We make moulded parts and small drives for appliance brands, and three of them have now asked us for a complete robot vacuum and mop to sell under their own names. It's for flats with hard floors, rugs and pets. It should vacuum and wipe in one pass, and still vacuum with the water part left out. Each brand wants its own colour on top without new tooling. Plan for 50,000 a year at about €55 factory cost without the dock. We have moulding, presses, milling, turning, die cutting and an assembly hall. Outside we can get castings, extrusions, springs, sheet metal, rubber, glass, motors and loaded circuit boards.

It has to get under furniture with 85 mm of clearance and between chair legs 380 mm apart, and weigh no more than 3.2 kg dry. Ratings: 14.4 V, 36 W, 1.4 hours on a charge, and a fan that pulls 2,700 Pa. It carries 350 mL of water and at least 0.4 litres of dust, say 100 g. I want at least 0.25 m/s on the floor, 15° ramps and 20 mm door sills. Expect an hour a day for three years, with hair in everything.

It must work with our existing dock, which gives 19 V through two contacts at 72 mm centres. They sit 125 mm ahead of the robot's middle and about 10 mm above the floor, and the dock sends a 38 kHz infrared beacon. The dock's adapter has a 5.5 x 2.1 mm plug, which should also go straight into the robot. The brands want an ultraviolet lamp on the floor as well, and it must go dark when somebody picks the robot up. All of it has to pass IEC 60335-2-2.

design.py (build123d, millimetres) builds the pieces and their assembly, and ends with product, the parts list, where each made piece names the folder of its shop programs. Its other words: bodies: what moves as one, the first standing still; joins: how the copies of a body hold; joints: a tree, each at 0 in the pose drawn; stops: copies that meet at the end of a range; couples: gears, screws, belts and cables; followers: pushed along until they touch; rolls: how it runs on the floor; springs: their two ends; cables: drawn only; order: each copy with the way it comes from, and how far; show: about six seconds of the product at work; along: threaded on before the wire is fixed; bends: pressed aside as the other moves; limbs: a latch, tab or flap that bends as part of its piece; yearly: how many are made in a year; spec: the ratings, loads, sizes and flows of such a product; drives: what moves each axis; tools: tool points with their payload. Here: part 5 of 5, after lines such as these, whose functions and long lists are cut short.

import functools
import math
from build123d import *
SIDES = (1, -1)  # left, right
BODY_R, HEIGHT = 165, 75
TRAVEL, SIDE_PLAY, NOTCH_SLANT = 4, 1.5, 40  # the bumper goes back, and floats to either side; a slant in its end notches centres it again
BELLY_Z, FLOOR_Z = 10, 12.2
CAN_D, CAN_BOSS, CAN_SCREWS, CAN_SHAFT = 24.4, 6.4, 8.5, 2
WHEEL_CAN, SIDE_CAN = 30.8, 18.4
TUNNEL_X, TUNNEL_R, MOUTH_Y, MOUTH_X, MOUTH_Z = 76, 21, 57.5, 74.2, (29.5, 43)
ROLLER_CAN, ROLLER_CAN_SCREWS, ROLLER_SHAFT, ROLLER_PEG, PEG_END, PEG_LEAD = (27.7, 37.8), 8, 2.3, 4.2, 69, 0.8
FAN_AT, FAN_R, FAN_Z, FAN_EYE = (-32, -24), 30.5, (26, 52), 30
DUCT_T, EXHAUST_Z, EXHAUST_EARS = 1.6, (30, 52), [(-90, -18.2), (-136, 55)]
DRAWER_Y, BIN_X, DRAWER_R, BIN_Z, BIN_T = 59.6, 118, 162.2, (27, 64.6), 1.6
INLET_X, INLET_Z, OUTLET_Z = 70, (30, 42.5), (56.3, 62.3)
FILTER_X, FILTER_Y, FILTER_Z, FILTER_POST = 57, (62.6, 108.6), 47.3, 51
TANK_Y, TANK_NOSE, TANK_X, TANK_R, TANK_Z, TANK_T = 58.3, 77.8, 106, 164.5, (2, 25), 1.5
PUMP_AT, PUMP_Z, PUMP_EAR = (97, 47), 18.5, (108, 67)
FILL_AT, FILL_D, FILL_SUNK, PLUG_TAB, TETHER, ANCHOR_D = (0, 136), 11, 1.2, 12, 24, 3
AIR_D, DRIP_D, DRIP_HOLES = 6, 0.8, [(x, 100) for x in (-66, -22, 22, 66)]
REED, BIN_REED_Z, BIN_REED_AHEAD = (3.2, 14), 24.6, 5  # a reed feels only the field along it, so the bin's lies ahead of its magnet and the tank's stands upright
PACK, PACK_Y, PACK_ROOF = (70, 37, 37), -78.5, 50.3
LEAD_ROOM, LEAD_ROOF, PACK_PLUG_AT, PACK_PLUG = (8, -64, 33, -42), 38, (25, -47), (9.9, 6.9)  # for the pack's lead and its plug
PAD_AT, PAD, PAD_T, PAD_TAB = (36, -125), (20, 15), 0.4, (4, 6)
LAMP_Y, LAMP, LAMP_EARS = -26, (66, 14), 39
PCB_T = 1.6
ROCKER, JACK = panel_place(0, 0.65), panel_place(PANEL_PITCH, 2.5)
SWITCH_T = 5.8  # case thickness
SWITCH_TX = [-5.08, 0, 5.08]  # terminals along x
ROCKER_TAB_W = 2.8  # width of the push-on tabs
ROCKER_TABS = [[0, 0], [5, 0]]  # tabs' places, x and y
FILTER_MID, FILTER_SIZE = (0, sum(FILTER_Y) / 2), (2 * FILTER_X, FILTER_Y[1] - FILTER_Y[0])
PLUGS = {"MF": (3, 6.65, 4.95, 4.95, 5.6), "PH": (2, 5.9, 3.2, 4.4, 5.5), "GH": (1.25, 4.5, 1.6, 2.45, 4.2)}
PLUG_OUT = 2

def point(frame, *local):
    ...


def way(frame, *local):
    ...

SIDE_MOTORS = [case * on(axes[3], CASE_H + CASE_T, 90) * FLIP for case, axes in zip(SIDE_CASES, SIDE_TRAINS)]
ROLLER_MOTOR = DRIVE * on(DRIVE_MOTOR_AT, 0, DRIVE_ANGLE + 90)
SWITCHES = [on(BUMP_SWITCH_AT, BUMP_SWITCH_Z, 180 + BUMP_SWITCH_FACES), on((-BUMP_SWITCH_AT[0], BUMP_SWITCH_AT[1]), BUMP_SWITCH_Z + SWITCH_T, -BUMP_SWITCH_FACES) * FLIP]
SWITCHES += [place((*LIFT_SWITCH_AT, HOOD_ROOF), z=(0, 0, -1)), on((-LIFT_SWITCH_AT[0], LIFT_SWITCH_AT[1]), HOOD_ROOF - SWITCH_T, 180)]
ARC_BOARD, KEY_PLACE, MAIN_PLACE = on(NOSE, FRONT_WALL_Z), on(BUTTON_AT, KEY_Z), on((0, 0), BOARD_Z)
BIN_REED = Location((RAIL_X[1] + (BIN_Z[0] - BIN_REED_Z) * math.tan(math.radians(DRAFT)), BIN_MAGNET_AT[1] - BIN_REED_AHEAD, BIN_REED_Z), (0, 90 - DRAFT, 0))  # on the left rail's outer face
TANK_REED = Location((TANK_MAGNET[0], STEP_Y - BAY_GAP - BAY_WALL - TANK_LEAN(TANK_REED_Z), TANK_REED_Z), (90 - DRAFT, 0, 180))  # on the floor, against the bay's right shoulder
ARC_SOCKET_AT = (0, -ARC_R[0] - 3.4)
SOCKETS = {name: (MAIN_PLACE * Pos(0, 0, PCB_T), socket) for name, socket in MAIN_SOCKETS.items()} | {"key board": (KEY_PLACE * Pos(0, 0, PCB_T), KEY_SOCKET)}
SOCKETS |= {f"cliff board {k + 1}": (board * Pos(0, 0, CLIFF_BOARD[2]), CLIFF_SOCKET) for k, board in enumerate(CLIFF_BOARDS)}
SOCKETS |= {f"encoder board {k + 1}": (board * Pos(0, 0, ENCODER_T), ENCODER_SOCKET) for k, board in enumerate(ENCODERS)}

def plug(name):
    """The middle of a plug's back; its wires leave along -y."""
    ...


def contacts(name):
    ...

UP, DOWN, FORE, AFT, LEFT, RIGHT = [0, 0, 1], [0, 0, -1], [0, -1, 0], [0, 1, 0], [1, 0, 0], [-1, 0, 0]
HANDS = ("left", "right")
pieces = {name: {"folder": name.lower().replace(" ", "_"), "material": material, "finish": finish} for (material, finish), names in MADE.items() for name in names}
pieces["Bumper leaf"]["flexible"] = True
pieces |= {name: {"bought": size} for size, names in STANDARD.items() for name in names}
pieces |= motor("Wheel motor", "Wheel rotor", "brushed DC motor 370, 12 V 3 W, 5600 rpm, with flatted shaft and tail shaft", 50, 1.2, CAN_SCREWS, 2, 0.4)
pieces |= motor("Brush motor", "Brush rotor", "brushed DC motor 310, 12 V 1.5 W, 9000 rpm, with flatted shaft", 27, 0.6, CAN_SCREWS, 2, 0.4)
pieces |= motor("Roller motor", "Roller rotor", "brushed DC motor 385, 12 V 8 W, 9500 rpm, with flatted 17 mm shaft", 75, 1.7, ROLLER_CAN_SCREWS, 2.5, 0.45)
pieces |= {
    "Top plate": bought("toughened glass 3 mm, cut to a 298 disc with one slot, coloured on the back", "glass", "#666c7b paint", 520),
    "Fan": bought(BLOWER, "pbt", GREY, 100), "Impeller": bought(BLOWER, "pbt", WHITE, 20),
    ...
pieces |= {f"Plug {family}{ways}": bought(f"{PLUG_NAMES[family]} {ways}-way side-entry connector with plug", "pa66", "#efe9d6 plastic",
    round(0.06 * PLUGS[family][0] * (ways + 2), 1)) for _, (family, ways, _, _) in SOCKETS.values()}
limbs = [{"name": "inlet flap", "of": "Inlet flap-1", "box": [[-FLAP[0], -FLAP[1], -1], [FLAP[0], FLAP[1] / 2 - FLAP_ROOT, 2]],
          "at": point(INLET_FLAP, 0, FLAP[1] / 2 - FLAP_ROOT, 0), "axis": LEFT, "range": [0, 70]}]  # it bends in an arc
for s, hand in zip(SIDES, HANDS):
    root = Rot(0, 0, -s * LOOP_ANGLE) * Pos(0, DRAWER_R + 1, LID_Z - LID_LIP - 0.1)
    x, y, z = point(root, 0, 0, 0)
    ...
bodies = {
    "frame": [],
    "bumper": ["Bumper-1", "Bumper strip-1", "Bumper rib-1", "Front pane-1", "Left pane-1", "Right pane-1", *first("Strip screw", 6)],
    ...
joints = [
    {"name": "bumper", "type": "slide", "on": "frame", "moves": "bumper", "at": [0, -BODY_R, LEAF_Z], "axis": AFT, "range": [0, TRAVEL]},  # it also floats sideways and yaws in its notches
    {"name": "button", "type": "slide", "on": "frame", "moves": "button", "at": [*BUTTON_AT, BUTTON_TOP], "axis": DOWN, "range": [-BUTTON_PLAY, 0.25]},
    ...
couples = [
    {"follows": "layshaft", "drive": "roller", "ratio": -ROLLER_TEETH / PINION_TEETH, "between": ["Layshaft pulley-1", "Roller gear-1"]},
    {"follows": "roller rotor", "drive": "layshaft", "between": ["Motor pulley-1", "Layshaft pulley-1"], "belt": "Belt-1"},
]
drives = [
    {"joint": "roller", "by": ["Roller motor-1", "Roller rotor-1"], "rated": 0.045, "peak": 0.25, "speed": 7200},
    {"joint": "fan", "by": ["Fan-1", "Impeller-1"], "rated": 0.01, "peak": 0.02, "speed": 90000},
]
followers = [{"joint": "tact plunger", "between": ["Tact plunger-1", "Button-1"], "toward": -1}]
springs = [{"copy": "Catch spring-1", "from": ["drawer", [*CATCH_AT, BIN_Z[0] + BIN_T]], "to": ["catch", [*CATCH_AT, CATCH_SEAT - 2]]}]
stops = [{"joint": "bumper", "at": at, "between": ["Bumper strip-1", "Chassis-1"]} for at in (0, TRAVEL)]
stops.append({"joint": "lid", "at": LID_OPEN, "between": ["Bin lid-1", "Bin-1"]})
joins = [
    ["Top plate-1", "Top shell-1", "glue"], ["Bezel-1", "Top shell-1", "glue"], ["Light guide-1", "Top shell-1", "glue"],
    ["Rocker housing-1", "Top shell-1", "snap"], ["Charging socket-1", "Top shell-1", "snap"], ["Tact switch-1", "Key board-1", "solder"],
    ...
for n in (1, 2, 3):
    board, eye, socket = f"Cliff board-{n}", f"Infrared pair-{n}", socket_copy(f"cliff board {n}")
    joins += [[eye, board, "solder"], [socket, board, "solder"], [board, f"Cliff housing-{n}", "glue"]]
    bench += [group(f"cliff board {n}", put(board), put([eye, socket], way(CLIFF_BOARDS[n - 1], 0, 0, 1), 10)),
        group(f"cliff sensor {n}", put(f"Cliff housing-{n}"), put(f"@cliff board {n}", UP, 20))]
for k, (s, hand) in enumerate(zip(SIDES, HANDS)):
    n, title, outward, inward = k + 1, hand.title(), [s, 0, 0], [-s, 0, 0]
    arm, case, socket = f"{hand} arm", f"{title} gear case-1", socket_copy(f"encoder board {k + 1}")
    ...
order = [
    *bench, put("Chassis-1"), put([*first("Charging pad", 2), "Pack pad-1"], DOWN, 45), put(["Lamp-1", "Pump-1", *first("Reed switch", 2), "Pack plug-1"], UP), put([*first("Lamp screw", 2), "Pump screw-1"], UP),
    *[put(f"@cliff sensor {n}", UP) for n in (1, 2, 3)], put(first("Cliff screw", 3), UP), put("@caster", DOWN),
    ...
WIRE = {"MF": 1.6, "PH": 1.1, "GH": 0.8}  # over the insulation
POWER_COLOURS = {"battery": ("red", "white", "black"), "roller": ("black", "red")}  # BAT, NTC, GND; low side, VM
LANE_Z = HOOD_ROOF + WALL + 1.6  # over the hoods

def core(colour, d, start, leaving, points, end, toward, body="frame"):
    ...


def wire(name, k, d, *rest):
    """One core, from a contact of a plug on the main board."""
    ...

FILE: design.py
def harness(name, *points, ends, toward, d=None, body="frame", in_order=False):
    """The cores of a plug run side by side. in_order: the first core goes to the first end, and the lead twists to suit; else each takes the terminal on its own side."""
    d, middle = d or WIRE[SOCKETS[name][1][0]], (len(ends) - 1) / 2
    path = [plug(name).position, *map(Vector, points), sum(map(Vector, ends), Vector()) / len(ends)]
    across, rungs = Vector(way(plug(name), 1, 0, 0)), []
    for before, here, after in zip(path, path[1:], path[2:]):
        along = (after - before).normalized()
        across = (across - along * across.dot(along)).normalized()
        rungs.append((here, along, across * (d + 0.05)))
    if not in_order:
        ends = sorted(ends, key=lambda end: Vector(end).dot(across))
    elif (last := Vector(ends[-1]) - Vector(ends[0])).dot(across) < 0:
        twist = math.degrees(math.atan2(across.cross(last).dot(along), across.dot(last)))
        rungs = [(here, along, step.rotate(Axis((0, 0, 0), along), twist * (k + 1) / (len(rungs) + 1))) for k, (here, along, step) in enumerate(rungs)]
    return [wire(name, k, d, [here + step * (k - middle) for here, _, step in rungs], end, toward, body) for k, end in enumerate(ends)]


def patch(name, other, *points, body="frame"):
    """From plug to plug, pin 1 to pin 1."""
    return harness(name, *points, ends=contacts(other), toward=way(plug(other), 0, 1, 0), d=WIRE["GH"], body=body, in_order=True)


def row(count, pitch, x, y, z):
    return [(x + pitch * (k - (count - 1) / 2), y, z) for k in range(count)]


PAD_TOP = BELLY_Z + PAD_TAB[1] + PAD_T
cables = [
    *harness("battery", (29.6, -49.5, 58.5), (26, -47, 51.5), ends=row(3, 3, *PACK_PLUG_AT, LEAD_ROOF + 6.8), toward=DOWN),
    *[core(colour, WIRE["MF"], start, DOWN, [(21 + 1.2 * t, -46, 15.6 - 1.2 * t), (15 - 1.2 * t, -46, 16.5 - 1.2 * t), (12.5 - 1.7 * t, -47, 25), (12.5 - 1.7 * t, -52, 32)],
           (12.5 - 1.7 * t, PACK_Y + PACK[1] / 2, 33.5), FORE)
      for colour, t, start in zip(POWER_COLOURS["battery"], (1, 0, -1), row(3, -3, *PACK_PLUG_AT, LEAD_ROOF - 18))],  # the pack's own lead, colour to colour through the plug
    *harness("roller", (17.5, -35, 59), (21, -8, 50.5), (24, 2, 49), ends=[point(ROLLER_MOTOR, s * (ROLLER_CAN[0] / 2 - 3), 0, -ROLLER_CAN[1] - 4) for s in SIDES], toward=LEFT),
    *harness("lamp", (11, -38, 49), ends=row(2, 3, 18, LAMP_Y, 19.5), toward=DOWN),
    *harness("fan", (-7, -45, 60.5), ends=row(4, 1.3, -8, -36, FAN_Z[1]), toward=DOWN),
    *harness("rocker", (100, -61.5, 64.6), (113, -55, LANE_Z), (129, -35, LANE_Z), (134.5, 0, LANE_Z), (140, 21, LANE_Z), (147, 28.5, 64.5), point(ROCKER, 7, -9, -12.5),
             ends=[point(ROCKER, x, -ROCKER_TAB_W / 2, -14) for x, _ in ROCKER_TABS], toward=way(ROCKER, 0, 1, 0)),
    *harness("jack", (101, -68.5, 63.5), (116, -57, LANE_Z), (133, -36, LANE_Z), (138, 0, LANE_Z), (138.5, 22, LANE_Z + 1.2), (140.5, 44, 64), point(JACK, 7, -6.5, -12.5),
             ends=[point(JACK, s * 2.4, -1.2, -13) for s in SIDES], toward=way(JACK, 0, 1, 0)),
    *harness("pump", (98, -77.5, 61.5), (106, -62, 66), (120, -40, LANE_Z + 1.6), (130, -10, LANE_Z), (129.5, 30, LANE_Z), (119, 51, LANE_Z), (104, 55, 55), (99.5, 53, 38),
             ends=row(2, 2, PUMP_AT[0], PUMP_AT[1] + 3, PUMP_Z + 5.9), toward=DOWN),
    *harness("bin", (98, -86, 61), (112, -72, 61.5), (121, -58, LANE_Z - 0.6), (124, -44, LANE_Z + 0.6), (130.5, -24, LANE_Z + 2), (134, 10, LANE_Z + 2), (133, 38, LANE_Z + 0.5), (126.5, 56, 63), (121, 63, 48),
             (118.8, 64, 32), (118.4, 68.5, 25.2), ends=[point(BIN_REED, s * 0.75, -REED[1] / 2, REED[0] / 2) for s in SIDES], toward=AFT),
    *harness("tank", (-100, -63, 63.5), (-114, -54, LANE_Z), (-129, -30, LANE_Z), (-130, 28, LANE_Z), (-119, 50, LANE_Z), (-107.5, 55.3, 54), (-106, 55, 38), (-105.5, 55.5, 28), (-101.5, 60, 23.5), (-97.5, 67, 25.6),
             ends=[point(TANK_REED, s * 0.75, -(REED[1] + WIRE["GH"]) / 2, REED[0] / 2) for s in SIDES], toward=AFT),  # soldered across the reed's pins, under the exhaust duct
    *patch("key", "key board", (57.5, -89, 62), (55, -78, 65.5), (45, -68.5, 66.3), (25, -68, 66.3), (5, -68, 66.3), (-2, -72.5, 66.3), (5, -77, 66.3), (22, -77, 66.3),
           (38, -77.5, 66.6), (45, -84, 67.2), (41, -91, 67.6)),  # a loop, so that the shell can be lifted and unplugged
    *harness("obstacle", ends=row(10, PLUGS["GH"][0], *point(ARC_BOARD, *ARC_SOCKET_AT, PCB_T + 4.05 + PLUG_OUT)), toward=DOWN),
    *patch("front cliff", "cliff board 1", (-20.5, -138.5, 54), (-12, -133.5, 41.5), (-3.5, -137.5, 37.2)),
    wire("pads", 1, WIRE["PH"], [(28, -137, 55), (27, -130, 42)], (PAD_AT[0] - PAD[0] / 2 + 0.2, PAD_AT[1], PAD_TOP), DOWN),
    wire("pads", 0, WIRE["PH"], [(26, -137, 55), (16, -132, 45), (-14, -126, 40)], (PAD[0] / 2 - PAD_AT[0] - 0.2, PAD_AT[1], PAD_TOP), DOWN),
]
for k, (s, hand) in enumerate(zip(SIDES, HANDS)):
    side = lambda *points: [(s * x, y, z) for x, y, z in points]
    lugs = lambda switch, y, other: [point(switch, SWITCH_TX[n], y, SWITCH_T / 2) for n in (0, other)]  # common, and 1: normally open, or 2: normally closed
    cables += [
        *patch(f"{hand} wheel", f"encoder board {k + 1}", *side((63, -41, 62), (73, -29.5, 64.5), (85.5, -34, 59.5)), body=f"{hand} arm"),
        *harness(f"{hand} lift", *side(*([(101, -91, 62), (107.5, -72, 65)] if s > 0 else [(99, -72, 62)]), (110, -52, LANE_Z + 1.4), (111.5, -35, LANE_Z + 1.4), (113.5, -22.5, LANE_Z)),
            ends=lugs(SWITCHES[k + 2], -4.2, 2), toward=DOWN),
        *patch(f"{hand} cliff", f"cliff board {k + 2}", *side((86, -111.5, 56), (101, -94, 50), (114, -72, 41), (122, -68, 37.2))),
        *harness(f"{hand} bump", *side((72.5, -118, 53), (68.5, -116.5, 43), (69, -119.5, 33.5)), ends=lugs(SWITCHES[k], -5, 1), toward=way(SWITCHES[k], 0, 1, 0)),
        *harness(f"{hand} brush", *side((41, -134, 55.5), (41.5, -127, 50), (42, -110, 51.5), (43, -99.5, 53.4)),
                 ends=[point(SIDE_MOTORS[k], t * (CAN_D / 2 - 3), 0, -SIDE_CAN - 1.3) for t in SIDES], toward=[s, 0, 0]),
    ]


SWEEP = {"left brush": -1, "right brush": 1, "roller": 4, "fan": 10}  # turns for each turn of a side brush
sweeping = lambda degrees: {joint: turns * degrees for joint, turns in SWEEP.items()}

product = {
    "name": "Robot vacuum and mop, 330 x 75",
    "yearly": 50000,
    "pieces": pieces, "bodies": bodies, "joins": joins, "joints": joints, "stops": stops, "couples": couples, "followers": followers, "springs": springs, "drives": drives,
    "bends": [
        ["Bumper leaf-1", "Bumper-1"], ["Bumper leaf-1", "Bumper rib-1"],  # the leaf bears on the wall only; the rib lies just beyond it
        ["Tuft-2", "Wheel-1"], ["Tuft-2", "Tyre-1"], ["Tuft-6", "Wheel-2"], ["Tuft-6", "Tyre-2"],  # any tuft that points aft when a wheel drops
    ],
    "limbs": limbs,
    "rolls": {"along": FORE, "wheels": [["left wheel", "Tyre-1"], ["right wheel", "Tyre-2"], ["caster roller", "Caster roller-1"]]},
    "tools": [{"on": "Tank-1", "at": [0, 105, TANK_Z[1] / 2], "payload_kg": 0.35}, {"on": "Bin-1", "at": [0, 105, BIN_Z[0]], "payload_kg": 0.1}],  # 350 mL of water, and a full bin
    "cables": cables,
    "order": order,
    "show": [
        {"move": {"rocker": 22}, "seconds": 0.2},
        {"move": {"button": 0.25}, "seconds": 0.2},
        {"move": {"button": 0, "inlet flap": 60} | sweeping(180), "seconds": 0.6},
        {"move": {"roll": 300} | sweeping(1260), "seconds": 2.4, "steady": True},
        {"move": {"bumper": TRAVEL} | sweeping(1440), "seconds": 0.4, "steady": True},
        {"move": {"bumper": 0, "caster": 180, "roll": 270} | sweeping(1710), "seconds": 0.6, "steady": True},
        {"move": {"roll": 60} | sweeping(2520), "seconds": 1.8, "steady": True},
    ],
    "spec": {
        "size": [2 * BODY_R, 2 * BODY_R, HEIGHT],
        "grams": 2800,
        "volts": 14.4, "watts": 36, "run_hours": 1.4,
        "flows": [  # the air ways are wide slots, of which bore gives the narrowest gap
            {"of": "air", "bar": 0.027, "in": [0, MOUTH_Y - 3, sum(INLET_Z) / 2], "out": [0, FILTER_MID[1], FILTER_Z - 3], "open": {"inlet flap": 70}, "bore": 6},  # from the roller to the filter
            {"of": "air", "bar": 0.027, "in": [0, FILTER_MID[1], OUTLET_Z[1] - 1.5], "out": [-140, 67, sum(EXHAUST_Z) / 2], "bore": 2},  # through the fan to the vents
            {"of": "water", "bar": 0.02, "in": [*FILL_AT, TANK_Z[1] - 6], "out": [*DRIP_HOLES[0], TANK_Z[0] + 0.5], "bore": DRIP_D - 0.1},
        ],
    },
}
